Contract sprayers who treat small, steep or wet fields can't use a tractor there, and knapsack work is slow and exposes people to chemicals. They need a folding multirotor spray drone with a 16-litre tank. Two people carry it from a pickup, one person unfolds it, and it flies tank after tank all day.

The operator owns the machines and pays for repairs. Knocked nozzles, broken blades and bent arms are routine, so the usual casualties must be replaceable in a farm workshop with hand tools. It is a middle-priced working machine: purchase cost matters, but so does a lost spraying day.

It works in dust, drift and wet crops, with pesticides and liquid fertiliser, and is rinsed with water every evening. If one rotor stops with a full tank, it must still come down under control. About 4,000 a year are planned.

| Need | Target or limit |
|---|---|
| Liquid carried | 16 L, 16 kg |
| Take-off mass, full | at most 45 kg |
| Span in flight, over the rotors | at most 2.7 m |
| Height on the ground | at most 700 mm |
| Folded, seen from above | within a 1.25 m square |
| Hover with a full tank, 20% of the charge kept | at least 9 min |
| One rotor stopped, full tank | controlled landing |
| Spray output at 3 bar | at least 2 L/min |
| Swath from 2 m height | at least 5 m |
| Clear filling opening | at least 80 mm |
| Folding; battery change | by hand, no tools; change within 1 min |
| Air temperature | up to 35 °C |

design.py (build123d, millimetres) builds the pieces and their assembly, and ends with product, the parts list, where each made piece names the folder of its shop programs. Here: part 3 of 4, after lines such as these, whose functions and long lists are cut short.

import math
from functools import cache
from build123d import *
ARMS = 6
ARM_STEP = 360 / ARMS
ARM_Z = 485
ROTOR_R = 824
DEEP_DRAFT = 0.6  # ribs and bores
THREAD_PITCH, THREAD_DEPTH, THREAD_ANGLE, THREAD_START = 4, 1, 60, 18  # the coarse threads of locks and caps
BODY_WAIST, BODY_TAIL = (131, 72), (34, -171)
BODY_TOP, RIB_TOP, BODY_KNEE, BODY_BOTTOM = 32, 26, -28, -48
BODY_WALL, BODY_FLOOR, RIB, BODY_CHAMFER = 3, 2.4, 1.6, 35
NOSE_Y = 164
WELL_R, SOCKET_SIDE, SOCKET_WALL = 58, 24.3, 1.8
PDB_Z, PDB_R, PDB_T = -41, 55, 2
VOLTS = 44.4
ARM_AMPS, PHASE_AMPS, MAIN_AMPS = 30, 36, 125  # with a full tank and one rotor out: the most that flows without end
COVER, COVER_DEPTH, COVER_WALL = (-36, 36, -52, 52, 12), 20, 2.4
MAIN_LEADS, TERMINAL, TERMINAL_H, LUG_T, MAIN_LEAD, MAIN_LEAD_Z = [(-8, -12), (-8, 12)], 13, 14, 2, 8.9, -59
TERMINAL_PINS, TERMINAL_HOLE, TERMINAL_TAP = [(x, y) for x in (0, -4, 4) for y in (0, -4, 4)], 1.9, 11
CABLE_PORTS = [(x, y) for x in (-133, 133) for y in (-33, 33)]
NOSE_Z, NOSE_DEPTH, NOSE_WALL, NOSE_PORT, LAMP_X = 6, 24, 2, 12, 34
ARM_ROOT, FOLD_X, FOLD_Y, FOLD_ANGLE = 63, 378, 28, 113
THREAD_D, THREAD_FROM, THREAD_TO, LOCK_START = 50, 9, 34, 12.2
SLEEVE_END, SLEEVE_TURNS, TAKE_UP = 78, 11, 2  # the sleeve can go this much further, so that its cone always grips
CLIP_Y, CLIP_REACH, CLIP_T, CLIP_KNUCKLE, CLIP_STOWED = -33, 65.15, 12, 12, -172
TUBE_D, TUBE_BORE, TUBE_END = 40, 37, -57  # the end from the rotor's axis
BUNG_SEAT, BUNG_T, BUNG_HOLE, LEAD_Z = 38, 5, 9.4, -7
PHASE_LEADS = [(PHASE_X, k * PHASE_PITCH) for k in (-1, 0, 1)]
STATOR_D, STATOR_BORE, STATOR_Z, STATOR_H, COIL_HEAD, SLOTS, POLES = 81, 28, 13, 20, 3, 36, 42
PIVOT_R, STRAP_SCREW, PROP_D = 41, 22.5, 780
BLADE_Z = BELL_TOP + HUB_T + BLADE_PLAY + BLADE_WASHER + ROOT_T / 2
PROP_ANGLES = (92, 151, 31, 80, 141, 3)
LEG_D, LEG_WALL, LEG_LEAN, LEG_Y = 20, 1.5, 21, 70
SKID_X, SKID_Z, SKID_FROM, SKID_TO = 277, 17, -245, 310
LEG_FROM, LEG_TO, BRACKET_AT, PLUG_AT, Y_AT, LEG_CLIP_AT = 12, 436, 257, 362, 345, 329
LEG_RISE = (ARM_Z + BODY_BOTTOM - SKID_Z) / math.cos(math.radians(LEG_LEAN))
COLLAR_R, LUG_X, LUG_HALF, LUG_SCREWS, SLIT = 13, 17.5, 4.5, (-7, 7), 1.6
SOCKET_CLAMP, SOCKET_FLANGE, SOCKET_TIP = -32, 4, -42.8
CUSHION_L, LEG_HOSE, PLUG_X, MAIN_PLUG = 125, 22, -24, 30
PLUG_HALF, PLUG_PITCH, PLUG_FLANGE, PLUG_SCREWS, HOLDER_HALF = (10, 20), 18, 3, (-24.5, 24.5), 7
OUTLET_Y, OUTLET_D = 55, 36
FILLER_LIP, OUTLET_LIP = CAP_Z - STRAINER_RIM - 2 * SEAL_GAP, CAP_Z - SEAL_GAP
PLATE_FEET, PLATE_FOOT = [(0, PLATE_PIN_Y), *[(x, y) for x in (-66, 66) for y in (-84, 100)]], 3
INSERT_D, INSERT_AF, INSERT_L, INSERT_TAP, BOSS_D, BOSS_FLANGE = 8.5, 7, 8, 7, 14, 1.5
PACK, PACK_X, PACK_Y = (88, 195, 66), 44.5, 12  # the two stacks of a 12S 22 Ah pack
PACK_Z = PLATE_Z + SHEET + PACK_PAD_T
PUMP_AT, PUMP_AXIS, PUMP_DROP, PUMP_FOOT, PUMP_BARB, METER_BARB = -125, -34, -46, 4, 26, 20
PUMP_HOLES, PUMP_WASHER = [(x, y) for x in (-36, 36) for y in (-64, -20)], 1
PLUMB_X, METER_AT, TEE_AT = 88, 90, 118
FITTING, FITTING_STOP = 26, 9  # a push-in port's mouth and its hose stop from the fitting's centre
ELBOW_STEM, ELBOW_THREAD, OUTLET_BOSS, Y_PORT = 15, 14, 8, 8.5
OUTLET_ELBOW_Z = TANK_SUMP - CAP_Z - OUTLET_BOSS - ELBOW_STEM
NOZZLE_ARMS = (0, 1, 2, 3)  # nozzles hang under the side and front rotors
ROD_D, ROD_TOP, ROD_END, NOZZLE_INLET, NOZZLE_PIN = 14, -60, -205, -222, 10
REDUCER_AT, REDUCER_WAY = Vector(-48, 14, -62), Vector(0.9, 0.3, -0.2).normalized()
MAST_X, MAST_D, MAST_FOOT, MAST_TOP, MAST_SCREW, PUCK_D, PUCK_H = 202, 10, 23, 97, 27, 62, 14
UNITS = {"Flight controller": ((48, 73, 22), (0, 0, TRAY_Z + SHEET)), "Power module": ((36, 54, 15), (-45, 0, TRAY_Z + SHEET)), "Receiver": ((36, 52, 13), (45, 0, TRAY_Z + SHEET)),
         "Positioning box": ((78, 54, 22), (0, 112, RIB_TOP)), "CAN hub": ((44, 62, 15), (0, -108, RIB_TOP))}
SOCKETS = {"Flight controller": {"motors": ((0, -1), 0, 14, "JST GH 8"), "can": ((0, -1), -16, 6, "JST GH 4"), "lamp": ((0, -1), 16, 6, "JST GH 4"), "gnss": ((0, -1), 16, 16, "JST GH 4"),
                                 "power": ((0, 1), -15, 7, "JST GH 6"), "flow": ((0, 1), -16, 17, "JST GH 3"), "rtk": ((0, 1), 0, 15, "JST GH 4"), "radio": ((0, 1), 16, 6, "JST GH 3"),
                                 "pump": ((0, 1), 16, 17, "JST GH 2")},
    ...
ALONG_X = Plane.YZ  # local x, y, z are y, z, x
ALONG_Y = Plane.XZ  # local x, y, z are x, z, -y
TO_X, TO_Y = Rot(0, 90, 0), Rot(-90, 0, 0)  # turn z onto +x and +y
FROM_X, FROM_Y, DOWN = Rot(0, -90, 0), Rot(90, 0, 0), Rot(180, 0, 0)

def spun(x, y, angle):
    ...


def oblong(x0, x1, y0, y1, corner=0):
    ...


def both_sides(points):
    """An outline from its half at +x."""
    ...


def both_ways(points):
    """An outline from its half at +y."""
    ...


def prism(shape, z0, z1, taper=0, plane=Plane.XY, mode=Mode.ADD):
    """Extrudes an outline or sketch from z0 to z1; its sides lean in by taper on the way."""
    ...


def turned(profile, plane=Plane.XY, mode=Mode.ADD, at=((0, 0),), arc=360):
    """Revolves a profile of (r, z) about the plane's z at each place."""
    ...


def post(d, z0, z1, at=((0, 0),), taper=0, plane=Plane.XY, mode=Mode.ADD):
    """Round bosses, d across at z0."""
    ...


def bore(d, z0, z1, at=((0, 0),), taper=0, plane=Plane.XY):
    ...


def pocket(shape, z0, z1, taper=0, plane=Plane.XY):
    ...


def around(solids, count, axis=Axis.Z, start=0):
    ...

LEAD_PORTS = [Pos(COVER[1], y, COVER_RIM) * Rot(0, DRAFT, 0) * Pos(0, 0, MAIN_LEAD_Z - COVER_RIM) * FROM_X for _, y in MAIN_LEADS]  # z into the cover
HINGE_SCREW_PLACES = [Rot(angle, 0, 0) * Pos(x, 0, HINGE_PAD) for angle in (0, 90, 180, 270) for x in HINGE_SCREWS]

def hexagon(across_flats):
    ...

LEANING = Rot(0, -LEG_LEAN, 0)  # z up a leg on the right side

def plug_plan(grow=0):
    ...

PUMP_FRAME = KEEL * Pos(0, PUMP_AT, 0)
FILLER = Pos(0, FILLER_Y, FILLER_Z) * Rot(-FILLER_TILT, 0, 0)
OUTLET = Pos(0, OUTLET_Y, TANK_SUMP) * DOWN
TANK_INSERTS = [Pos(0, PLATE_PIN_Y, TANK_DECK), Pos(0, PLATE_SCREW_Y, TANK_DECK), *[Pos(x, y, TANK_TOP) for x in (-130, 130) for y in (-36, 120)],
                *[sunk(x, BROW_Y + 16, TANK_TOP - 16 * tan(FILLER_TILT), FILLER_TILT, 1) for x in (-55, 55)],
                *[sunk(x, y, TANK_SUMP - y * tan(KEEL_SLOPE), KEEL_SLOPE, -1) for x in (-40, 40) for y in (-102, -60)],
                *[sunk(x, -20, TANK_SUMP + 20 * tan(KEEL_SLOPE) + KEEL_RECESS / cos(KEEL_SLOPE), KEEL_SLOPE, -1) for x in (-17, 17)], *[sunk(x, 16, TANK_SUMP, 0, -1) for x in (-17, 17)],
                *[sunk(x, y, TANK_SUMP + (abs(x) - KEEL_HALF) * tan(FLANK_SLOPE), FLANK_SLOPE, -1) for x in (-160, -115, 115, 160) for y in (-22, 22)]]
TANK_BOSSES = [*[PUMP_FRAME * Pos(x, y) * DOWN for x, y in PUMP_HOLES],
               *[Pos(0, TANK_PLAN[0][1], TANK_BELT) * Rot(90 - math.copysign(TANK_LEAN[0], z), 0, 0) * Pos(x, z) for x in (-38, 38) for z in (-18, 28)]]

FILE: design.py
def make_bent_hose(outside, inside, start, heading, through, end, arriving, straight):
    """A hose that lies straight in the fittings at both ends."""
    first, last = start + heading * straight, end - arriving * straight
    way = Wire([Edge.make_line(start, first), Edge.make_spline([first, *map(Vector, through), last], [heading, arriving]), Edge.make_line(last, end)])
    with BuildPart() as hose:
        with BuildSketch(Plane(start, z_dir=heading)):
            Circle(outside / 2)
            Circle(inside / 2, mode=Mode.SUBTRACT)
        sweep(path=way)
    return hose.part


def make_nozzle_hose():
    """From the nozzle's inlet in a bow up to the reducer, in the pod's frame."""
    return make_bent_hose(6, 4, Vector(0, 10, NOZZLE_INLET), Vector(0, 1, 0), [(6, 62, -190), (10, 54, -125)], REDUCER_AT + REDUCER_WAY * FITTING_STOP, -REDUCER_WAY, 18)


def make_suction_hose():
    """From the outlet's elbow to the flow meter, in the product's frame."""
    meter = Plane(PUMP_FRAME * Pos(-PLUMB_X, METER_AT + METER_BARB, PUMP_DROP))
    return make_bent_hose(12, 8, Vector(-FITTING_STOP, OUTLET_Y, OUTLET_ELBOW_Z), Vector(-1, 0, 0), [], meter.origin, -meter.y_dir, 18)


def make_hose_clamp():
    """A worm-drive clamp, shut on a 12 mm hose; its screw lies at +y."""
    with BuildPart() as clamp:
        post(13.2, -2.5, 2.5)
        prism(oblong(-5, 5, 5.5, 11.5, 1), -3.5, 3.5)
        prism([(y + 8.7, z) for y, z in hexagon(6)], 5, 9, plane=ALONG_X)
        bore(12, -4, 4)
    return clamp.part


def barb(place, root, tip):
    """A tail for hose of 8 mm bore, with two ridges that bite it."""
    turned([(0, 0), (5.5, 0), (5.5, root), (4.1, root), (4.1, tip - 8), (4.6, tip - 8), (4.1, tip - 4), (4.6, tip - 4), (3.4, tip), (0, tip)], Plane(place))


def make_pump():
    """In the pump's frame: feet up, motor aft, head forward."""
    axis = Plane(Pos(0, 0, PUMP_AXIS) * TO_Y)
    with BuildPart() as pump:
        turned([(0, -78), (26, -78, 1.5), (26, -68), (25.5, -68), (25.5, -38), (0, -38)], axis)
        prism(oblong(-22, 22, -39, 10, 6), -12, -56)
        prism(oblong(-18, 18, 9, 36, 3), -18, -52)  # pressure switch
        prism(both_sides([(20, -37, 4), (17, 7, 10)]), -56, -60)
        prism(oblong(-13, 13, -33, -20, 6), -60, -64)
        for side in (1, -1):
            prism(oblong(side * 8 - 3.5, side * 8 + 3.5, -24, 1, 3), -60, -63)
            prism(oblong(side * 26, side * 43, -79, -5, 3), -BOSS_FLANGE, -BOSS_FLANGE - PUMP_FOOT)
            for y in (-72, -42):
                prism(oblong(side * 22, side * 29, y - 3, y + 3), -BOSS_FLANGE - 1, PUMP_AXIS)
            post(7, -82, -36, [(side * 26, 0)], plane=axis)
            barb(Pos(0, 0, PUMP_DROP) * Rot(0, side * 90, 0), PUMP_BARB, PUMP_BARB + 14)
        turned([(0, -60), (2.8, -60), (2.8, -62, 1.2), (0, -62)], at=[(0, 3.5), (-14.5, -14), (14.5, -14), (-16.2, -33.5), (16.2, -33.5)])  # five cover screws
        bore(4.5, 0, -BOSS_FLANGE - PUMP_FOOT, PUMP_HOLES)
        add([prism(oblong(x - 2.2, x + 2.2, y + step - 3, y + step + 3, 2.1), 0, -BOSS_FLANGE - PUMP_FOOT, mode=Mode.PRIVATE) for x, y in PUMP_HOLES for step in (-10, 10)], mode=Mode.SUBTRACT)  # spare slots
        bore(5.5, -60, 60, [(0, PUMP_DROP)], plane=ALONG_X)
        turned([(0, -75), (4.03, -75), (4.03, -68), (21, -68), (21, -42), (4.03, -42), (4.03, -32), (12, -32), (12, -18), (0, -18)], axis, Mode.SUBTRACT)
    return pump.part


def make_pump_rotor():
    axis = Plane(Pos(0, 0, PUMP_AXIS) * TO_Y)
    with BuildPart() as rotor:
        turned([(0, -74.9), (4, -74.9), (4, -67.9), (6, -67.9), (6, -66), (20, -66), (20, -44), (6, -44), (6, -42.1), (4, -42.1), (4, -20), (0, -20)], axis)
        post(19, -29, -22, [(0, 1.5)], plane=axis)  # eccentric
    return rotor.part


def make_flow_meter():
    with BuildPart() as meter:
        turned([(0, -14), (17, -14, 2), (17, -6), (18.5, -6), (18.5, 8, 2), (0, 8)])
        post(6, -12, 4, [spun(18, 0, 45 + 90 * k) for k in range(4)])
        for place in (TO_Y, FROM_Y):
            barb(place, METER_BARB, METER_BARB + 12)
        bore(5.5, -40, 40, plane=ALONG_Y)
    return meter.part

# ---------------------------------------------------------------- avionics

def socket_place(unit, name):
    """The mouth of a unit's socket in its own frame, z out."""
    (width, length, _), _ = UNITS[unit]
    (x, y), along, height, _ = SOCKETS[unit][name]
    return Plane((x * width / 2 + abs(y) * along, y * length / 2 + abs(x) * along, height), (abs(y), abs(x), 0), (x, y, 0))


def make_unit(unit):
    (width, length, height), _ = UNITS[unit]
    with BuildPart() as case:
        prism(oblong(-width / 2, width / 2, -length / 2, length / 2, 3), 0, height)
        chamfer(case.edges().group_by(Axis.Z)[-1], 0.8)
        for name, (*_, plug) in SOCKETS[unit].items():
            half, high, deep = (5.3, 2.8, 6) if plug == "XT30" else (0.625 * int(plug[-1]) + 0.8, 2.3, 3)
            pocket(oblong(-half, half, -high, high), 0, -deep, plane=socket_place(unit, name))
        if unit == "Positioning box":
            turned([(0, 0), (4.2, 0), (4.2, 2), (3.2, 2), (3.2, 9), (2.2, 9), (2.2, 5), (0, 5)], ALONG_X.offset(width / 2), at=[(-12, 13), (12, 13)])  # SMA sockets for RTK aerials, an option that isn't fitted
    return case.part


def make_puck():
    with BuildPart() as puck:
        turned([(0, 0), (PUCK_D / 2 - 2, 0, 2), (PUCK_D / 2, 6, 3), (PUCK_D / 2 - 3, PUCK_H - 1, 5), (21, PUCK_H - 1), (20, PUCK_H), (0, PUCK_H)])
    return puck.part


def make_camera():
    """z = 0 is the lens's front."""
    with BuildPart() as camera:
        turned([(0, -1), (4.5, -1), (5.5, 0), (7, 0), (7, -8), (0, -8)])
        prism(oblong(-9.5, 9.5, -9.5, 9.5, 2), -8, -17)
    return camera.part


def make_head_lamp():
    with BuildPart() as lamp:
        turned([(0, -1), (9, -1), (9.5, 0), (10.5, 0), (10.5, -9), (0, -9)])
        turned([(0, -1), (3.4, -1), (2.5, 0), (0, 0)], at=[spun(4.6, 0, 90 + 120 * k) for k in range(3)])
    return lamp.part


def make_status_lamp():
    with BuildPart() as lamp:
        prism(oblong(-13, 13, -9, 9, 3), 0, 8)
    return lamp.part


def make_main_socket():
    """Along z, the mouth at z = 0."""
    reach = PLUG_SCREWS[1] + 3.5
    with BuildPart() as socket:
        prism(plug_plan(), -26, -PLUG_FLANGE)
        prism(both_ways(both_sides([(10.5, 21.5, 3), (3, reach, 3)])), -PLUG_FLANGE, 0)
        pocket(plug_plan(-2), 0, -14)
        bore(3.1, -PLUG_FLANGE, 0, [(0, y) for y in PLUG_SCREWS])
    return socket.part


def make_main_plug():
    with BuildPart() as plug:
        prism(plug_plan(-1.98), -14, 0)
        prism(plug_plan(), 0, MAIN_PLUG)
    return plug.part


def make_grommet(hole, way, panel):
    with BuildPart() as grommet:
        turned([(way / 2, -1.5), (hole / 2 + 1.5, -1.5, 0.7), (hole / 2 + 1.5, 0), (hole / 2, 0), (hole / 2, panel), (hole / 2 + 0.7, panel), (hole / 2 - 0.3, panel + 1.5), (way / 2, panel + 1.5)])
    return grommet.part


# ---------------------------------------------------------------- fasteners

def make_screw(standard, d, length):
    head, high, key = {"ISO4762": {3: (5.5, 3, 2.5), 4: (7, 4, 3), 5: (8.5, 5, 4)}, "ISO7380": {3: (5.7, 1.65, 2), 4: (7.6, 2.2, 2.5), 6: (10.5, 3.3, 4)}}[standard][d]
    crown = [(head / 2, 0.9 * high), (0.45 * head, high)] if standard == "ISO4762" else [(head / 2, 0.15 * high), (0.42 * head, 0.6 * high), (0.24 * head, high)]
    with BuildPart() as screw:
        turned([(0, -length), (0.38 * d, -length), (d / 2, 0.12 * d - length), (d / 2, 0), (head / 2, 0), *crown, (0, high)])
        pocket(hexagon(key), high, 0.45 * high)
    return screw.part


def make_locknut(d):
    flats, high, overall = {3: (5.5, 2.4, 4), 4: (7, 3.2, 5), 5: (8, 4.7, 6.2), 6: (10, 5.2, 7)}[d]
    with BuildPart() as nut:
        prism(hexagon(flats), 0, high)
        turned([(0, high), (0.47 * flats, high), (0.4 * flats, overall), (0, overall)])
        bore(d, 0, overall)
    return nut.part


def make_insert(length):
    with BuildPart() as insert:
        turned(oblong(1.5, 2, -length, 0))
    return insert.part


def make_dowel(d, length):
    with BuildPart() as dowel:
        post(d, 0, length)
        chamfer(dowel.edges().filter_by(GeomType.CIRCLE), 0.5)
    return dowel.part


def make_tapping_screw():
    with BuildPart() as screw:
        turned([(0, -9.5), (0.3, -9.5), (1.45, -7.2), (1.45, 0), (2.75, 0), (2.75, 1.4), (1.8, 2.4), (0, 2.4)])
        add(around([prism(oblong(-1.4, 1.4, -0.35, 0.35), 2.4, 1, mode=Mode.PRIVATE)], 4)[:2], mode=Mode.SUBTRACT)
    return screw.part


def make_tank_insert(tapped=True):
    """A blind nut with a hexagon head; z = 0 is its face."""
    with BuildPart() as insert:  # without the knurls and barbs round which the plastic flows
        turned([(0, -1), (INSERT_D / 2, -1), (INSERT_D / 2, -INSERT_L, 3), (0, -INSERT_L)])
        prism(hexagon(INSERT_AF), 0, -1)
        if tapped:
            bore(4, 0, -INSERT_TAP)
    return insert.part


def make_thumb_screw():
    with BuildPart() as screw:
        turned([(0, -10), (2, -10), (2, 0), (4, 0), (4, 6), (8, 6), (8, 9.5, 0.6), (0, 9.5)])
    return screw.part


# ---------------------------------------------------------------- places

def on_each(frames, *places):
    return [frame * place for frame in frames for place in places]


def at_holes(holes, z):
    return [Pos(x, y, z) for x, y in holes]


def point(frame, x=0, y=0, z=0):
    return [round(v, 3) for v in (frame * Pos(x, y, z)).position]


def heading(frame, x=0, y=0, z=1):
    return [round(v, 6) for v in (frame * Pos(x, y, z)).position - frame.position]


BODY = Pos(0, 0, ARM_Z)
ARM = [BODY * Rot(0, 0, k * ARM_STEP) for k in range(ARMS)]
FOLD = on_each(ARM, Pos(FOLD_X, 0, 0))
CLIP = on_each(FOLD, Pos(0, CLIP_Y, 0) * Rot(0, 0, CLIP_STOWED))
POD = on_each(ARM, Pos(ROTOR_R, 0, 0))
ROTOR = [pod * Rot(0, 0, PROP_ANGLES[k] - k * ARM_STEP) for k, pod in enumerate(POD)]
PIVOT = [Rot(0, 0, angle) * Pos(PIVOT_R, 0, BLADE_Z) for angle in (0, 180)]
NOZZLE, WET_ARM = [POD[k] for k in NOZZLE_ARMS], [ARM[k] for k in NOZZLE_ARMS]
REDUCER = Plane(REDUCER_AT, z_dir=-REDUCER_WAY).location
MAST = on_each(ARM[::3], Pos(MAST_X, 0, 0))
SIDE = [Rot(0, 0, 0), Rot(0, 0, 180)]
LEG_FOOT = on_each(SIDE, Pos(SKID_X, -LEG_Y, SKID_Z), Pos(SKID_X, LEG_Y, SKID_Z))  # right rear, right front, left front, left rear
LEG = on_each(LEG_FOOT, LEANING)
LEG_TOP = on_each(LEG, Pos(0, 0, LEG_RISE) * LEANING.inverse())
BRACKET = on_each(LEG, Pos(0, 0, BRACKET_AT) * LEANING.inverse())
TEE = on_each(LEG, ALONG_X.location)
SKID_END = [Pos(side * SKID_X, y, SKID_Z) * way for side in (1, -1) for y, way in ((SKID_FROM, FROM_Y), (SKID_TO, TO_Y))[::side]]
HOLDER = LEG[0] * Pos(0, 0, PLUG_AT) * Rot(0, 0, 180)
MAIN_SOCKET = HOLDER * Pos(PLUG_X, HOLDER_HALF + PLUG_FLANGE, 0) * TO_Y
OUTWARD = [FROM_Y, TO_Y, FROM_Y, TO_Y]  # from each leg toward the nearer end of its skid
# The screws that shut the collars on the legs, z out of their heads: sockets, brackets, plug holder
LUGS = [*[leg * Pos(LUG_X, 0, station + z) * out for station in (LEG_RISE + SOCKET_CLAMP, BRACKET_AT) for leg, out in zip(LEG, OUTWARD) for z in LUG_SCREWS],
        *[HOLDER * Pos(LUG_X, 0, z) * TO_Y for z in LUG_SCREWS]]
HOSE_LEG = [LEG[1] * Rot(0, 0, 180), LEG[2]]  # -y points forward
Y_FITTING = on_each(HOSE_LEG, Pos(0, -LEG_HOSE, Y_AT) * Rot(0, 0, 90))
NOSE = BODY * Pos(0, NOSE_Y, BODY_TOP) * Rot(-DEEP_DRAFT, 0, 0) * Pos(0, 0, NOSE_Z - BODY_TOP) * Rot(0, 0, 180) * FROM_Y
TAIL = BODY * Pos(0, BODY_TAIL[1], 0) * FROM_Y
STATUS_LAMP = TAIL * Pos(0, 18, -5.3) * DOWN
TERMINALS = on_each(on_each([BODY], *at_holes(MAIN_LEADS, PDB_Z)), DOWN)
ROOT_BUNG, POD_BUNG = Pos(WELL_R, 0, 0) * Rot(180, 0, 0) * ALONG_X.location, Pos(ROTOR_R + TUBE_END, 0, 0) * ALONG_X.location
PLUMBING = PUMP_FRAME * Pos(0, 0, PUMP_DROP)
METER, MAIN_TEE = PLUMBING * Pos(-PLUMB_X, METER_AT), PLUMBING * Pos(PLUMB_X, TEE_AT)
UNIT = {name: BODY * Pos(*place) for name, (_, place) in UNITS.items()}
BATTERY = Pos(0, PACK_Y, PACK_Z)
PORTS = on_each([BODY], *at_holes(CABLE_PORTS, BODY_BOTTOM))  # left puck, flow meter, right puck, pump
# On the barbs of pump and meter, z toward the hose, the screw underneath
HOSE_CLAMPS = [unit * Rot(0, 0, angle) * TO_Y * Pos(0, 0, root + 6) for unit, root, angles in ((PLUMBING, PUMP_BARB, (90, -90)), (METER, METER_BARB, (180, 0))) for angle in angles]


# ---------------------------------------------------------------- product

NUMBERS = range(1, ARMS + 1)
UP, BELOW = [0, 0, 1], [0, 0, -1]
NYLON, BLACK, ANODISED = "PA6-GF30", "black plastic", "#1d1e21 anodised"
UNLOCKED, CLIP_OUT = 360 * SLEEVE_TURNS, FOLD_ANGLE - ARM_STEP - 90 - CLIP_STOWED
CLIP_RANGE, BLADE_RANGE, JAW_OPEN, CLEAR_OF_CLIP = [-9, 150], [-108, 108], 6, 70


def copies(piece, count, group=1):
    """The names of the group'th set of so many copies."""
    return [f"{piece}-{(group - 1) * count + k + 1}" for k in range(count)]


def blades(n):
    return copies("Blade CW" if n % 2 else "Blade CCW", 2, (n + 1) // 2)


def thread(d, pitch, place, depth, male=False):
    return {"male": male, "d": d, "pitch": pitch, "from": point(place), "to": point(place, z=-depth)}


def pieces():
    made = [(NYLON, BLACK, ["Centre body", "Arm socket", "Hinge body", "Hinge knuckle", "Lock sleeve", "Mast clamp", "Mast strap", "Puck seat", "Leg socket", "Skid tee", "Tank bracket", "Plug holder",
                            "Nozzle mount", "Belly cover", "Plate keeper"]),
            (NYLON, "#26282c plastic", ["Blade CW", "Blade CCW"]),
            ("PA6", BLACK, ["Arm clip"]),
            ("PC-ABS", "#1462d2 paint", ["Canopy"]), ("ASA", BLACK, ["Nose housing"]), ("PC", "clear", ["Tail lens", "Navigation lens"]),
            ("HDPE", "#eef0f2 plastic", ["Tank", "Outlet neck", "Insert boss"]), ("HDPE", BLACK, ["Filler neck"]), ("PP", BLACK, ["Filler cap", "Outlet cap"]), ("PP", "white plastic", ["Strainer"]),
            ("silicone", "grey rubber", ["Filler seal", "Strainer seal", "Outlet seal", "Thermal pad", "Pod gasket"]),
            ("rubber EPDM", "black rubber", ["Arm collar", "Cable bung", "Leg hose clip", "Arm hose clip", "Tube hose clip", "Skid plug", "Nozzle boot", "Cap tether"]),
            ("foam", "black foam", ["Skid cushion", "Canopy gasket", "Cover gasket", "Battery pad"]),
            ("aluminium 6061-T6", ANODISED, ["Leg", "Skid", "Mast", "Nozzle rod"]), ("aluminium 6061-T6", "aluminium", ["Inner arm", "Bell"]),
            ("aluminium 5052-H32", ANODISED, ["Avionics tray", "Battery plate"]),
            ("aluminium A380", "black paint", ["Motor cup", "Drive base", "Propeller hub", "Propeller strap"]),
            ("stainless steel 420", "stainless steel", ["Rotor shaft"]), ("FR4", "green", ["Distribution board", "Controller board"])]
    # Every screw that has no locknut goes in with medium threadlocker, which isn't listed
    standard = {"INSERT M3x6": ["Top insert", "Leg insert"], "INSERT M3x4": ["Board insert", "Cover insert"], "ISO7380 M3x6": ["Cover screw", "Controller screw"],
                "ISO7380 M3x8": ["Canopy screw", "Hinge screw"], "ISO7380 M3x25": ["Tether screw"], "ISO7380 M4x8": ["Shaft screw", "Drive screw"], "ISO7380 M6x10": ["Terminal screw"],
                "ISO7380 M4x14": ["Keeper screw"], "ISO7380 M6x35": ["Tank bolt"], "ISO4762 M3x8": ["Tray screw", "Root screw", "Nozzle screw"], "ISO4762 M3x10": ["Hub screw", "Leg screw"],
                "ISO4762 M3x14": ["Mast screw", "Tee screw", "Collar screw"], "ISO4762 M4x10": ["Pump screw"], "ISO4762 M4x14": ["Clamp screw", "Pod screw"], "ISO4762 M4x40": ["Clip screw"],
                "ISO4762 M5x25": ["Strap screw"], "ISO4762 M5x65": ["Fold bolt"], "ISO10511 M3": ["Mast nut", "Tee nut", "Collar nut", "Tether nut"], "ISO10511 M4": ["Clip nut"],
                "ISO7040 M5": ["Fold nut"], "ISO7040 M6": ["Tank nut"], "INSERT M3x3": ["Nose insert"], "ISO4762 M3x5": ["Nose screw"], "ISO4762 M3x6": ["Board screw"],
                "TAPPING 2.9x9.5": ["Socket screw"], "ISO7089 M3": ["Root washer"], "ISO7089 M5": ["Strap washer"],
                "ORING 4x2.5": ["Clip ring"], "ORING 15x2": ["Blade ring"], "BEARING 6900": ["Bearing outer ring", "Bearing inner ring"]}
    motor, pump = "frameless brushless outrunner motor 8120, 100 rpm/V, 48 V 3 kW", "brushless motor 48 V 60 W with diaphragm pump head, 5 L/min"
    nozzle = "flat-fan spray nozzle 110-015 with 100-mesh strainer and anti-drip valve"
    # Name, what is bought, material, finish, grams
    units = [("Stator", motor, "steel", "steel", 250), ("Stator winding", motor, "copper", "copper", 130), ("Magnet ring", motor, "steel", "blackened steel", 125),
             ("Pump", pump, "aluminium", BLACK, 290), ("Pump rotor", pump, "steel", "steel", 98),
             ("Outer tube", "roll-wrapped carbon fibre tube 40 x 37, ground to h10, with a 4.2 hole", "carbon fibre", "#202226 plastic", 110),
             ("Battery pack", "LiPo battery 12S 44.4 V 22 Ah 25C with lead, balance socket, charge protection board and thermistor", "plastic", "#d9dbde plastic", 4800),
             ("Battery strap", "hook-and-loop strap 20 x 600", "fabric", "black fabric", 12),
             ("Main socket", "anti-spark panel socket QS10, 180 A, cups for 25 mm2", "PA6", "#e8a21a plastic", 35), ("Main plug", "anti-spark plug QS10, 180 A, cups for 25 mm2", "PA6", "#e8a21a plastic", 35),
             ("Battery terminal", "board screw terminal M6, 250 A", "brass", "brass", 16),
             ("Flight controller", "agricultural flight controller with IMU and barometer, 5 V 3 W", "aluminium", ANODISED, 87),
             ("Power module", "power module 60 V to 5 V 3 A and 12 V 2 A, with battery voltage sense, a switched lamp outlet, each outlet fused", "aluminium", ANODISED, 45),
             ("Receiver", "2.4 GHz control and video receiver, 5 V 2 W", "ABS", "dark grey plastic", 25), ("Positioning box", "RTK positioning module, 12 V 2 W", "aluminium", ANODISED, 110),
             ("CAN hub", "CAN hub 12 V", "aluminium", ANODISED, 45), ("GNSS puck", "GNSS receiver with compass, 5 V 0.5 W", "ABS", "white plastic", 45),
             ("Camera", "FPV camera 5 V 1 W", "ABS", BLACK, 10), ("Head lamp", "LED lamp module 12 V 1 W", "aluminium", "#f4f2e4 plastic", 6), ("Status lamp", "RGB LED module 5 V 0.5 W", "PC", "white plastic", 8),
             ("Flow meter", "turbine flow meter 5 V, barbs for 8 mm bore", "acetal", BLACK, 35), ("Outlet elbow", "push-in bulkhead elbow 12 mm, M12, with sealing ring", "acetal", BLACK, 22),
             ("Suction filter", "suction strainer 22 x 50, 80 mesh, M12", "PP", "white plastic", 6),
             ("Hose clamp", "worm-drive hose clamp 10-16 x 5", "stainless steel 304", "stainless steel", 5), ("Nozzle pin", "spring pin ISO 8752 2x20", "stainless steel 304", "stainless steel", 0.3),
             ("Elbow", "push-in elbow 12 mm", "acetal", BLACK, 18), ("Main tee", "push-in tee 8-12-8 mm", "acetal", BLACK, 18), ("Y fitting", "push-in Y 8 mm", "acetal", BLACK, 14),
             ("Hose adapter", "push-in straight union 8 to 6 mm", "acetal", BLACK, 7), ("Nozzle body", nozzle, "acetal", BLACK, 32), ("Nozzle cap", nozzle, "acetal", "#19b889 plastic", 7),
             ("Suction hose", "PU hose 12 x 8", "TPU", "clear", 8), ("Meter hose", "PU hose 12 x 8, 61 long", "TPU", "clear", 5), ("Pump hose", "PU hose 12 x 8, 53 long", "TPU", "clear", 4),
             ("Pressure hose", "PU hose 12 x 8, 100 long", "TPU", "clear", 8), ("Nozzle hose", "PU hose 6 x 4", "TPU", "clear", 4),
             ("Lead grommet", "rubber grommet 13 x 8.7 x 2.4", "rubber EPDM", "black rubber", 1), ("Cable grommet", "rubber grommet 12 x 3.2 x 2.4", "rubber EPDM", "black rubber", 1),
             ("Pump grommet", "rubber grommet 12 x 4.3 x 2.4", "rubber EPDM", "black rubber", 1), ("Phase grommet", "silicone grommet 7 x 4.4 x 3", "silicone", "black rubber", 0.3),
             ("Tank insert", "blind insert M4 x 8 with hexagon head, barbed and knurled", "stainless steel 316", "stainless steel", 2.4), ("Thumb screw", "knurled thumb screw DIN 464 M4x10", "stainless steel 304", "blackened steel", 8),
             ("Tank washer", "large washer ISO 7093 M6", "stainless steel 304", "blackened steel", 3),
             *[(name, "large washer ISO 7093 M4", "stainless steel 304", "stainless steel", 1) for name in ("Shaft washer", "Pump washer")],
             ("Plate foot", "self-adhesive nylon spacer 4.5 x 14 x 3", "PA6", BLACK, 0.5), ("Blade pivot", "hardened dowel pin ISO 8734 8x24", "stainless steel 420", "stainless steel", 9.3),
             ("Blade bush", "plain bronze bush 8 x 14 x 8", "phosphor bronze", "brass", 7.3),
             ("Blade washer", "nylon friction washer 8.2 x 22 x 1", "PA6", "white plastic", 0.3)]
    threads = {"Outlet elbow": [thread(12, 1.75, Pos(0, 0, ELBOW_STEM + ELBOW_THREAD), ELBOW_THREAD, True)], "Suction filter": [thread(12, 1.75, Pos(0, 0, 5), 5)],
               "Tank insert": [thread(4, 0.7, Location(), INSERT_TAP)], "Thumb screw": [thread(4, 0.7, Location(), 10, True)],
               "Battery terminal": [thread(6, 1, Pos(0, 0, TERMINAL_H), TERMINAL_TAP)]}
    table = {name: {"folder": name.lower().replace(" ", "_"), "material": material, "finish": finish} for material, finish, names in made for name in names}
    table |= {name: {"bought": size, **({"finish": "stainless steel"} if size.startswith("ISO") else {})} for size, names in standard.items() for name in names}
    table |= {name: {"bought": bought, "material": material, "finish": finish, "grams": grams} for name, bought, material, finish, grams in units}
    for name, cut in threads.items():
        table[name]["threads"] = cut
    table["Battery strap"]["flexible"] = True
    return table


def bodies():
    table = {"frame": ["Centre body-1"], "pump rotor": ["Pump rotor-1"], "filler cap": ["Filler cap-1", "Filler seal-1"]}
    for n in NUMBERS:
        arm = {"Hinge knuckle": 1, "Outer tube": 1, "Cable bung": 1, "Motor cup": 1, "Drive base": 1, "Drive screw": 1, "Clamp screw": 4, "Controller board": 1, "Thermal pad": 1, "Pod screw": 4, "Navigation lens": 1,
               "Stator": 1, "Stator winding": 1, "Bearing outer ring": 2, "Controller screw": 4, "Pod gasket": 1, "Phase grommet": 3}
        if n - 1 in NOZZLE_ARMS:
            arm |= {"Tube hose clip": 2, "Hose adapter": 1, "Nozzle hose": 1, "Nozzle mount": 1, "Nozzle screw": 2, "Nozzle boot": 1, "Nozzle rod": 1, "Nozzle pin": 1, "Nozzle body": 1, "Nozzle cap": 1}
        rotor = {"Bell": 1, "Magnet ring": 1, "Rotor shaft": 1, "Bearing inner ring": 2, "Shaft washer": 1, "Shaft screw": 1, "Propeller hub": 1, "Hub screw": 4, "Blade washer": 4, "Blade ring": 2,
                 "Blade pivot": 2, "Propeller strap": 1, "Strap washer": 2, "Strap screw": 2}
        for body, counts in (("arm", arm), ("rotor", rotor), ("sleeve", {"Lock sleeve": 1}), ("clip", {"Arm clip": 1, "Clip ring": 1, "Clip screw": 1, "Clip nut": 1})):
            table[f"{body} {n}"] = [name for piece, count in counts.items() for name in copies(piece, count, n)]
        table |= {f"blade {n}{letter}": [blade, bush] for letter, blade, bush in zip("ab", blades(n), copies("Blade bush", 2, n))}
    return table


def bossed_inserts():
    return [[f"Tank insert-{len(TANK_INSERTS) + k + 1}", f"Insert boss-{k + 1}"] for k in range(len(TANK_BOSSES))]


def joins():
    inserts = copies("Top insert", 10) + copies("Leg insert", 12) + copies("Board insert", 4) + copies("Cover insert", 4) + copies("Nose insert", 2)
    pairs = [[name, "Centre body-1", "press"] for name in inserts]  # knurled and set by heat
    pairs += [[name, "Tank-1", "press"] for name in copies("Tank insert", len(TANK_INSERTS))]  # set by heat in their pockets
    pairs += [[insert, boss, "overmould"] for insert, boss in bossed_inserts()]
    pairs += [[name, "Tank-1", "weld"] for name in ("Filler neck-1", "Outlet neck-1", *copies("Insert boss", len(TANK_BOSSES)))]
    pairs += [[name, "Battery plate-1", "glue"] for name in copies("Plate foot", len(PLATE_FEET))] + [[name, "Distribution board-1", "solder"] for name in copies("Battery terminal", 2)]
    pairs += [[f"{unit}-1", "Avionics tray-1" if place[2] > RIB_TOP else "Centre body-1", "glue"] for unit, (_, place) in UNITS.items()]  # double-sided foam tape
    pairs += [[name, "Nose housing-1", "glue"] for name in ("Camera-1", "Head lamp-1", "Head lamp-2")]
    pairs += [["Status lamp-1", "Tail lens-1", "glue"], ["Tail lens-1", "Centre body-1", "glue"], ["Plug holder-1", "Leg-1", "clamp"], ["Canopy gasket-1", "Centre body-1", "glue"],
              ["Cover gasket-1", "Centre body-1", "glue"], ["Filler seal-1", "Filler cap-1", "press"], ["Strainer seal-1", "Strainer-1", "press"], ["Strainer seal-1", "Filler neck-1", "rests"]]
    pairs += [["Main plug-1", "Main socket-1", "press"]]  # held by its sprung contacts and pulled by hand
    pairs += [[strap, "Battery pack-1", "tie"] for strap in copies("Battery strap", 2)]  # drawn through a buckle and shut by hook and loop
    line = ["Outlet elbow-1", "Suction hose-1", "Flow meter-1", "Meter hose-1", "Elbow-1", "Pump hose-1", "Pump-1", "Pump hose-2", "Elbow-2", "Pressure hose-1", "Main tee-1"]
    pairs += [[a, b, "press"] for a, b in zip(line, line[1:])]  # every hose is held by a barb, or by a fitting's collet and O-ring
    pairs += [[clamp, hose, "clamp"] for clamp, hose in zip(copies("Hose clamp", 4), ("Pump hose-1", "Pump hose-2", "Meter hose-1", "Suction hose-1"))]
    for n in NUMBERS:
        pairs += [[f"{a}-{n}", f"{b}-{n}", how] for a, b, how in (("Arm collar", "Inner arm", "press"), ("Hinge knuckle", "Outer tube", "glue"), ("Cable bung", "Drive base", "press"),
                  ("Drive base", "Outer tube", "clamp"), ("Stator", "Motor cup", "glue"), ("Magnet ring", "Bell", "glue"), ("Rotor shaft", "Bell", "press"), ("Navigation lens", "Drive base", "glue"),
                  ("Thermal pad", "Drive base", "glue"))]  # the pad sticks by its own tack
        pairs += [[f"Arm socket-{n}", "Centre body-1", "overmould"], [f"Cable bung-{ARMS + n}", f"Arm socket-{n}", "press"]]
        pairs += [[bush, blade, "press"] for bush, blade in zip(copies("Blade bush", 2, n), blades(n))] + [[pivot, f"Propeller hub-{n}", "press"] for pivot in copies("Blade pivot", 2, n)]
        pairs += [[ring, f"Motor cup-{n}", "press"] for ring in copies("Bearing outer ring", 2, n)]
        pairs += [[ring, f"Rotor shaft-{n}", "press"] for ring in copies("Bearing inner ring", 2, n)]  # a j5 push fit, drawn size on size
    for n in range(1, 5):
        skid = f"Skid-{(n + 1) // 2}"
        pairs += [[f"Leg socket-{n}", f"Leg-{n}", "clamp"], [f"Tank bracket-{n}", f"Leg-{n}", "clamp"], [f"Skid cushion-{n}", skid, "press"], [f"Skid plug-{n}", skid, "press"]]
        pairs += [[f"Skid tee-{n}", tube, "clamp"] for tube in (f"Leg-{n}", skid)]
        pairs += [[f"{a}-{n}", f"{b}-{n}", "press"] for a, b in (("Nozzle boot", "Nozzle mount"), ("Nozzle rod", "Nozzle boot"), ("Nozzle hose", "Nozzle body"), ("Hose adapter", "Nozzle hose"),
                  ("Arm hose clip", "Inner arm"))]
        pairs += [[f"Nozzle pin-{n}", f"{piece}-{n}", "press"] for piece in ("Nozzle body", "Nozzle rod")]  # it springs open in its hole, and is drawn shut
        pairs += [[clip, f"Outer tube-{n}", "press"] for clip in copies("Tube hose clip", 2, n)]
    for n, arm in ((1, "Inner arm-1"), (2, "Inner arm-4")):
        pairs += [[f"Mast clamp-{n}", arm, "clamp"], [f"Mast-{n}", f"Mast clamp-{n}", "glue"], [f"Puck seat-{n}", f"Mast-{n}", "glue"], [f"Battery pad-{n}", "Battery pack-1", "glue"],
                  [f"GNSS puck-{n}", f"Puck seat-{n}", "glue"], [f"Leg hose clip-{n}", f"Leg-{n + 1}", "press"], [f"Y fitting-{n}", f"Leg hose clip-{n}", "press"]]
    return pairs


def stowed(n):
    """An arm made ready to fold: its hub square to the tube, both blades along it, the sleeve off."""
    return {f"rotor {n}": (n - 1) * ARM_STEP + 90 - PROP_ANGLES[n - 1], f"blade {n}a": 90, f"blade {n}b": -90, f"lock {n}": UNLOCKED}


def joints():
    table = [{"name": "pump", "type": "hinge", "on": "frame", "moves": "pump rotor", "at": point(PUMP_FRAME, 0, -50, PUMP_AXIS), "axis": heading(PUMP_FRAME, 0, 1, 0)},
             {"name": "filler", "type": "screw", "on": "frame", "moves": "filler cap", "at": point(FILLER, z=FILLER_LIP), "axis": heading(FILLER), "pitch": THREAD_PITCH, "range": [0, 1440], "comes_out": True}]
    for n, fold, clip, rotor in zip(NUMBERS, FOLD, CLIP, ROTOR):
        m = n % ARMS + 1  # the neighbour whose clip takes this arm
        table += [{"name": f"clip {n}", "type": "hinge", "on": "frame", "moves": f"clip {n}", "at": point(clip), "axis": UP, "range": CLIP_RANGE, "holds_by": [f"Clip ring-{n}", f"Hinge body-{n}"]},
                  {"name": f"fold {n}", "type": "hinge", "on": "frame", "moves": f"arm {n}", "at": point(fold, 0, FOLD_Y), "axis": UP, "range": [0, FOLD_ANGLE],
                   "after": stowed(n) | stowed(m) | stowed(m % ARMS + 1) | {f"fold {m}": CLEAR_OF_CLIP, f"clip {m}": CLIP_OUT, f"jaw {m}a": JAW_OPEN, f"jaw {m}b": JAW_OPEN}},
                  {"name": f"lock {n}", "type": "screw", "on": f"arm {n}", "moves": f"sleeve {n}", "at": point(fold, THREAD_FROM), "axis": heading(fold, 1, 0, 0), "pitch": THREAD_PITCH,
                   "range": [0, UNLOCKED], "comes_out": True},  # off its thread the sleeve slides freely, captive on the tube
                  {"name": f"rotor {n}", "type": "hinge", "on": f"arm {n}", "moves": f"rotor {n}", "at": point(rotor, z=STATOR_Z), "axis": UP}]
        for letter, pivot, blade, washer in zip("ab", PIVOT, blades(n), copies("Blade washer", 4, n)[::2]):
            table.append({"name": f"blade {n}{letter}", "type": "hinge", "on": f"rotor {n}", "moves": f"blade {n}{letter}", "at": point(rotor * pivot), "axis": UP, "range": BLADE_RANGE,
                          "holds_by": [washer, blade]})
    return table


def jaws():
    """The clips' jaws, which spring apart as the tube snaps in."""
    return [{"name": f"jaw {n}{letter}", "of": f"Arm clip-{n}", "box": [[CLIP_REACH - 14, -CLIP_T, min(12 * way, 30 * way)], [CLIP_REACH + 27, CLIP_T, max(12 * way, 30 * way)]],
             "at": point(clip, CLIP_REACH - 17, 0, 16.5 * way), "axis": heading(clip, 0, -way, 0), "range": [0, JAW_OPEN]} for n, clip in zip(NUMBERS, CLIP) for letter, way in zip("ab", (1, -1))]


def stops():
    table = []
    for n in NUMBERS:
        table += [{"joint": f"fold {n}", "at": 0, "between": [f"Hinge knuckle-{n}", f"Hinge body-{n}"]},
                  {"joint": f"fold {n}", "at": FOLD_ANGLE, "between": [f"Outer tube-{n}", f"Arm clip-{n % ARMS + 1}"]},
                  {"joint": f"lock {n}", "at": 0, "between": [f"Lock sleeve-{n}", f"Hinge knuckle-{n}"]}]
    return table


def put(names, way=None, travel=30):
    step = {"put": [names] if isinstance(names, str) else names}
    return step | {"from": way, "travel": travel} if way else step


def screw_on(name, frame, lead, *moves):
    """A step that screws a piece down the frame's z; the moves are measured outward along it."""
    return {"put": [name], "path": [heading(frame, z=move) for move in moves], "lead": lead, "at": point(frame)}


def group(name, steps, way, travel):
    return [{"group": name, "steps": steps}, put(f"@{name}", way, travel)]


def moulded_over(inserts, moulding, gate):
    """The inserts stand in the mould, and the melt comes round them from the gate's side."""
    return [put(inserts), put(moulding, gate, 100)]


def collar_steps(number):
    """The two screws and nuts of the number'th collar on the legs."""
    lug = LUGS[2 * number - 2]
    return [put(copies("Collar screw", 2, number), heading(lug), 20), put(copies("Collar nut", 2, number), heading(lug, z=-1), 10)]


def gear_steps(side):
    """One side of the landing gear, built on its skid and pushed into its two sockets."""
    numbers = (2 * side - 1, 2 * side)
    steps = [put(f"Skid-{side}")]
    for n in numbers:
        leg = LEG[n - 1]
        out, inward, up, end = heading(leg, 1, 0, 0), heading(leg, -1, 0, 0), heading(leg), heading(SKID_END[n - 1])
        steps += [put(f"Skid tee-{n}", end, 280), put(f"Leg-{n}", up, 50), put(copies("Tee screw", 2, n), out), put(copies("Tee nut", 2, n), inward),
                  *group(f"bracket {n}", [put(f"Tank bracket-{n}"), put(f"Tank nut-{n}", UP)], up, 240), *collar_steps(4 + n),
                  put(f"Skid cushion-{n}", end, CUSHION_L + 10), put(f"Skid plug-{n}", end)]
    steps += group(f"Y {side}", [put(f"Leg hose clip-{side}"), put(f"Y fitting-{side}", up)], up, 150)
    if side == 1:
        steps += [*group("main socket", [put("Plug holder-1"), put("Main socket-1", heading(MAIN_SOCKET)), put(copies("Socket screw", 2), heading(MAIN_SOCKET))], up, 110), *collar_steps(9)]
    return [*group(f"gear {side}", steps, heading(leg, z=-1), 80), *collar_steps(numbers[0]), *collar_steps(numbers[1])]


def drive_steps(n):
    """A whole drive with its lead, which is drawn out through the socket before the slit bung goes in."""
    outer, inner = copies("Bearing outer ring", 2, n), copies("Bearing inner ring", 2, n)
    return [put(f"Motor cup-{n}"), put(copies("Phase grommet", 3, n), UP, 50), put([outer[1], inner[1]], UP), put([f"Stator-{n}", f"Stator winding-{n}"], UP, 45),
            # A tube anvil reaches through the empty lower seat and backs the upper bearing's inner ring
            *group(f"rotor {n}", [put(f"Bell-{n}"), put(f"Rotor shaft-{n}", UP, 55), put(f"Magnet ring-{n}", BELOW, 45)], UP, 50),
            # A flat punch drives both rings of the lower bearing at once, with the shaft's head and the cup's rim each backed
            put([outer[0], inner[0]], BELOW),
            put(f"Shaft washer-{n}", BELOW), put(f"Shaft screw-{n}", BELOW), put(f"Pod gasket-{n}", BELOW), put(f"Controller board-{n}", BELOW), put(copies("Controller screw", 4, n), BELOW),
            *group(f"base {n}", [put(f"Drive base-{n}"), put(f"Navigation lens-{n}", BELOW), put(f"Thermal pad-{n}", UP)], BELOW, 30), put(copies("Pod screw", 4, n), BELOW),
            put(f"Cable bung-{n}", heading(ARM[n - 1], -1, 0, 0), 70)]


def arm_steps(n):
    arm, wet = ARM[n - 1], n - 1 in NOZZLE_ARMS
    out, screws = heading(arm, 1, 0, 0), copies("Hinge screw", 8, n)
    root = [put(copies(piece, 3, 2 * n - 1 + k), way, 40) for k, way in enumerate((UP, BELOW)) for piece in ("Root washer", "Root screw")]
    return [put(f"Inner arm-{n}", out, 130), *root, put(f"Arm collar-{n}", out, 220), *([put(f"Arm hose clip-{n}", out, 140)] if wet else []),
            put(f"Hinge body-{n}", out, 80), *[put(screws[k:k + 2], heading(arm * HINGE_SCREW_PLACES[k]), 20) for k in range(0, 8, 2)],
            put(f"Clip ring-{n}", UP), put(f"Arm clip-{n}", heading(arm, 0, -1, 0)), put(f"Clip nut-{n}", BELOW), put(f"Clip screw-{n}", UP, 60),
            *group(f"tube {n}", [put(f"Hinge knuckle-{n}"), put(f"Outer tube-{n}", out, 60)], out, 70), put(f"Fold bolt-{n}", UP, 75), put(f"Fold nut-{n}", BELOW),
            screw_on(f"Lock sleeve-{n}", arm * TO_X, THREAD_PITCH, 7 * THREAD_PITCH, 370), *([put(copies("Tube hose clip", 2, n), out, 230)] if wet else []),
            *group(f"drive {n}", drive_steps(n), out, 70), put(f"Drive screw-{n}", UP), put(copies("Clamp screw", 4, n), UP), put(f"Cable bung-{ARMS + n}", heading(arm, -1, 0, 0), 10)]


def propeller_steps(n):
    washers = copies("Blade washer", 4, n)
    steps = [put(f"Propeller hub-{n}"), put(copies("Blade pivot", 2, n), UP), put(copies("Blade ring", 2, n), UP), put(washers[::2], UP)]
    for blade, bush in zip(blades(n), copies("Blade bush", 2, n)):
        steps += group(blade.lower(), [put(blade), put(bush, UP)], UP, 30)
    steps += [put(washers[1::2], UP), put(f"Propeller strap-{n}", UP), put(copies("Strap washer", 2, n), UP), put(copies("Strap screw", 2, n), UP)]
    return [*group(f"propeller {n}", steps, UP, 40), put(copies("Hub screw", 4, n), UP)]


def nozzle_steps(n):
    pod = NOZZLE[n - 1]
    steps = [put(f"Nozzle rod-{n}"), put([f"Nozzle body-{n}", f"Nozzle cap-{n}"], BELOW), put(f"Nozzle pin-{n}", heading(pod, 1, 0, 0)), put(f"Nozzle boot-{n}", UP),
             put(f"Nozzle hose-{n}", heading(pod, 0, 1, 0)), put(f"Hose adapter-{n}", heading(pod * REDUCER))]
    return [put(f"Nozzle mount-{n}", BELOW), put(copies("Nozzle screw", 2, n), BELOW, 80), *group(f"nozzle {n}", steps, BELOW, 60)]

def tank_steps():
    left, right, aft, ahead = [-1, 0, 0], [1, 0, 0], heading(PUMP_FRAME, 0, -1, 0), heading(PUMP_FRAME, 0, 1, 0)
    pump = [put(["Pump-1", "Pump rotor-1"]), put("Pump hose-1", left), put("Pump hose-2", right), put("Hose clamp-1", left, 60), put("Hose clamp-2", right, 60), put("Elbow-1", left), put("Elbow-2", right),
            put(["Meter hose-1", "Pressure hose-1"], ahead), put("Hose clamp-3", ahead), put(["Flow meter-1", "Main tee-1"], ahead)]
    steps = [put("Tank-1"), put("Filler neck-1", heading(FILLER)), put("Outlet neck-1", BELOW), *[put(f"Tank insert-{k + 1}", heading(place), 50) for k, place in enumerate(TANK_INSERTS)],
             *[step for (insert, boss), place in zip(bossed_inserts(), TANK_BOSSES) for step in group(boss.lower(), moulded_over(insert, boss, heading(place, z=-1)), heading(place), 50)],
             {"group": "outlet", "steps": [put("Outlet cap-1"), put("Outlet seal-1", UP), put("Outlet elbow-1", BELOW), put("Suction filter-1", UP)]},
             screw_on("@outlet", OUTLET, THREAD_PITCH, 5 * THREAD_PITCH, 40), put("Suction hose-1", left, 200), put("Hose clamp-4", aft),
             *group("pump", pump, aft, 300), put(copies("Pump washer", 4), heading(PUMP_FRAME, z=-1), 80), put(copies("Pump screw", 4), heading(PUMP_FRAME, z=-1), 80),
             put("Plate keeper-1", UP, 60), put("Keeper screw-1", UP, 60)]
    return [*group("tank", steps, BELOW, 330), put(copies("Tank washer", 4), BELOW, 80), put(copies("Tank bolt", 4), BELOW, 80),
            *group("strainer", [put("Strainer-1"), put("Strainer seal-1", heading(FILLER, z=-1), 60)], heading(FILLER), 70),
            {"group": "filler cap", "steps": [put("Filler cap-1"), put("Filler seal-1", heading(FILLER, z=-1))]}, screw_on("@filler cap", FILLER, THREAD_PITCH, 5 * THREAD_PITCH, 20),
            put("Cap tether-1", heading(FILLER), 40), put("Tether screw-1", right), put("Tether nut-1", left)]


def battery_steps():
    """The battery is strapped to its plate, which slides in from the tail."""
    steps = [put("Battery plate-1"), put(copies("Plate foot", len(PLATE_FEET)), BELOW), *group("pack", [put("Battery pack-1"), put(copies("Battery pad", 2), BELOW)], UP, 30),
             {"put": copies("Battery strap", 2), "in_place": "threaded"}]
    return [*group("battery", steps, [0, -1, 0], 360), put("Thumb screw-1", UP), put("Main plug-1", heading(MAIN_SOCKET))]


def order():
    steps = [*moulded_over(copies("Arm socket", ARMS), "Centre body-1", BELOW),
             put(copies("Top insert", 10) + copies("Board insert", 4), UP, 100), put(copies("Leg insert", 12) + copies("Cover insert", 4), BELOW),
             put(copies("Nose insert", 2), heading(NOSE)), put([*copies("Cable grommet", 3), "Pump grommet-1"], BELOW),
             *group("distribution", [put("Distribution board-1"), put(copies("Battery terminal", 2), BELOW)], UP, 110), put(copies("Board screw", 4), UP, 100),
             put(copies("Leg socket", 4), BELOW), put(copies("Leg screw", 12), BELOW, 70), *gear_steps(1), *gear_steps(2), put("Cover gasket-1", BELOW), put(copies("Terminal screw", 2), BELOW),
             *group("belly cover", [put("Belly cover-1"), put(copies("Lead grommet", 2), [1, 0, 0])], BELOW, 30), put(copies("Cover screw", 4), BELOW)]
    steps += [step for n in NUMBERS for step in arm_steps(n)] + tank_steps() + [step for n in range(1, 5) for step in nozzle_steps(n)]
    steps += [put(copies("Mast clamp", 2), UP), put(copies("Mast strap", 2), BELOW), put(copies("Mast screw", 4), UP, 50), put(copies("Mast nut", 4), BELOW),
              put(copies("Mast", 2), UP), put(copies("Puck seat", 2), UP), put(copies("GNSS puck", 2), UP),
              *group("nose", [put("Nose housing-1"), put("Camera-1", heading(NOSE, z=-1)), put(copies("Head lamp", 2), heading(NOSE))], heading(NOSE), 40), put(copies("Nose screw", 2), heading(NOSE), 40),
              *group("tail lamp", [put("Tail lens-1"), put("Status lamp-1", [0, 1, 0])], UP, 50), put("Avionics tray-1", UP), put(copies("Tray screw", 4), UP),
              put([f"{unit}-1" for unit in UNITS], UP), put("Canopy gasket-1", UP, 100), put("Canopy-1", UP, 100), put(copies("Canopy screw", 6), UP, 70)]
    return steps + [step for n in NUMBERS for step in propeller_steps(n)] + battery_steps()


def show():
    def every(joint, value, letter=""):
        return {f"{joint} {n}{letter}": value for n in NUMBERS}

    run = {f"rotor {n}": (-1080 if n % 2 else 1080) + stowed(n)[f"rotor {n}"] for n in NUMBERS} | {"pump": 1080}
    free = every("blade", 90, "a") | every("blade", -90, "b") | every("lock", UNLOCKED)
    return [{"light": True, "seconds": 0.3}, {"move": run, "seconds": 3, "steady": True}, {"move": free, "seconds": 1}, {"move": every("fold", CLEAR_OF_CLIP), "seconds": 1},
            {"move": every("clip", CLIP_OUT) | every("jaw", JAW_OPEN, "a") | every("jaw", JAW_OPEN, "b"), "seconds": 0.5}, {"move": every("fold", FOLD_ANGLE), "seconds": 0.7},
            {"move": every("jaw", 0, "a") | every("jaw", 0, "b"), "seconds": 0.2}]


def spec():
    pod = NOZZLE[0]
    return {"grams": 20800, "volts": VOLTS, "size": [None, None, ARM_Z + MAST_TOP + 3 + PUCK_H],
            "flows": [{"of": "water", "bar": 3, "in": point(pod * REDUCER, z=FITTING - 3), "out": point(pod, z=ROD_END - 57), "bore": 1}],
            "loads": [{"on": "Motor cup-1", "newtons": 150, "way": UP, "at": point(pod, z=STATOR_Z)}]}  # a rotor's full thrust


# ---------------------------------------------------------------- wiring
# VBAT, 44.4 V, 99 A hovering and 125 A with one rotor out: the pack, the main plug (pulling it cuts every drive), Battery plus and minus, the distribution board.
#   Motors 1 to 6: each has its controller board, fed by Arm n and a PWM line from the flight controller, and driven through its three Phase leads. No brakes or encoders.
#   Peak torque is for single rotors and for seconds. TELEM is a one-wire bus on which the flight controller asks each drive in turn for its volts and amps.
#   There is no main fuse, as one that blew would drop the aircraft; for the same reason the pack's protection acts only while it is charged.
# PUMP, 44.4 V, 1.3 A, fuse F2: the pump's own driver, by the harness Pump, with a PWM line from the flight controller.
# AVIONICS, 44.4 V, 0.4 A, fuse F1: the power module, by Avionics supply. It reports the battery's voltage (VOLTS) for the low-battery return, and gives:
#   +5V, 1.4 A of its 3: the flight controller, and through it receiver, camera, right GNSS puck, status lamp and flow meter.
#   +12V, 0.7 A of its 2, by three fused outlets: the CAN hub with the left GNSS puck, the positioning box, and the head lamps.

def wire_end(copy, by, place, **words):
    """An end that leaves along the place's z, with its pins along x."""
    return {"on": copy, "by": by, "at": point(place), "out": heading(place), "row": heading(place, 1, 0, 0), **words}


def unit_plug(unit, name, **words):
    return wire_end(f"{unit}-1", SOCKETS[unit][name][-1], UNIT[unit] * socket_place(unit, name).location, keyed="by its length and a label", **words)


def board_plug(reference, **words):
    return {"board": "Distribution board-1", "ref": reference, **words}


def hold(place, **words):
    return {"at": point(place), "along": heading(place), **words}


def grommet(k):
    return hold(PORTS[k] * Pos(0, 0, BODY_FLOOR / 2), by=[*copies("Cable grommet", 3), "Pump grommet-1"][k])


def led(frame, *points):
    return [point(frame, *p) for p in points]


def pin_to_pin(a, b, size, cores):
    return [[net, f"{a}.{pin}", f"{b}.{pin}", f"{size} {colour} silicone", amps] for pin, (net, colour, amps) in enumerate(cores, 1)]


def link(name, a, b, length, way, size, cores, after="Flight controller-1"):
    """Loose wires between two ends."""
    return {"name": name, "after": after, "ends": {"a": a, "b": b}, "runs": [["a", length, *way, "b"]], "wires": pin_to_pin("a", "b", size, cores)}


def battery_harnesses():
    """The socket's two leads are soldered to it on the bench, and their lugs screwed to the board's terminals."""
    table, poles = [], [("VBAT", "red", MAIN_AMPS), ("GND", "black", MAIN_AMPS)]
    for n, (name, side, length) in enumerate((("plus", 1, 200), ("minus", -1, 240))):
        cup = wire_end("Main socket-1", "solder", MAIN_SOCKET * Pos(0, -side * PLUG_PITCH / 2, -26) * DOWN)
        lug = wire_end(f"Battery terminal-{n + 1}", "ring M6", TERMINALS[n] * Pos(0, 0, TERMINAL_H) * TO_X) | {"row": BELOW}
        port = hold(BODY * LEAD_PORTS[n] * Pos(0, 0, COVER_WALL / 2), by=f"Lead grommet-{n + 1}", after="@belly cover")
        table.append(link(f"Battery {name}", cup, lug, length, [[130, MAIN_LEADS[n][1], 395], "port", 32], "25 mm2", poles[n:n + 1], "Cover gasket-1") | {"holds": {"port": port}})
    lead = wire_end("Battery pack-1", "lead", BATTERY * Pos(-PACK_X, 1 - PACK[1] / 2, 44) * FROM_Y, pitch=PLUG_PITCH)
    plug = wire_end("Main socket-1", "AS150", MAIN_SOCKET * Pos(0, 0, MAIN_PLUG) * Rot(0, 0, 90), drawn="Main plug-1", amps=180, mm2=25)
    return table + [link("Pack lead", lead, plug, 340, [[60, -180, 345]], "25 mm2", poles, "Main plug-1")]


def drive_harnesses(n):
    arm, board, root, way = ARM[n - 1], f"Controller board-{n}", f"Cable bung-{ARMS + n}", Pos(0, LEAD_Z, BUNG_T / 2)
    leads = {"name": f"Arm {n}", "after": f"@drive {n}",
             "ends": {"esc": {"board": board, "ref": "J1", "out": heading(arm, -1, 0, 0), "after": board}, "power": board_plug(f"J{10 + n}", keyed="by its arm"), "signal": board_plug(f"J{20 + n}", keyed="by its arm")},
             "holds": {"root": hold(arm * ROOT_BUNG * way, by=root, after=root), "pod": hold(arm * POD_BUNG * way, by=f"Cable bung-{n}")},
             "runs": [["power", 40, "root"], ["signal", 52, "root"], {"via": ["root", 775, point(arm, FOLD_X), "pod"], "cover": "sleeve"}, ["pod", 21, "esc"]],
             "wires": [["GND", "power.1", "esc.1", "AWG12 black silicone", ARM_AMPS], ["VBAT", "power.2", "esc.5", "AWG12 red silicone", ARM_AMPS],
                       [f"PWM{n}>PWM", "signal.1", "esc.2", "AWG26 white silicone", 0.01], ["TELEM", "signal.2", "esc.3", "AWG26 yellow silicone", 0.01],
                       ["GND", "signal.3", "esc.4", "AWG26 black silicone", 0.01]]}
    tails = [wire_end(f"Stator winding-{n}", "lead", POD[n - 1] * Pos(x, y, STATOR_Z - COIL_HEAD) * DOWN) for x, y in PHASE_LEADS]
    return [leads, *[link(f"Phase {n}{phase}", tail, {"board": board, "ref": f"J{2 + k}", "out": UP}, 20, [], "AWG12", [(phase, colour, PHASE_AMPS)], board)
                     for k, (tail, phase, colour) in enumerate(zip(tails, "UVW", ("blue", "yellow", "orange")))]]
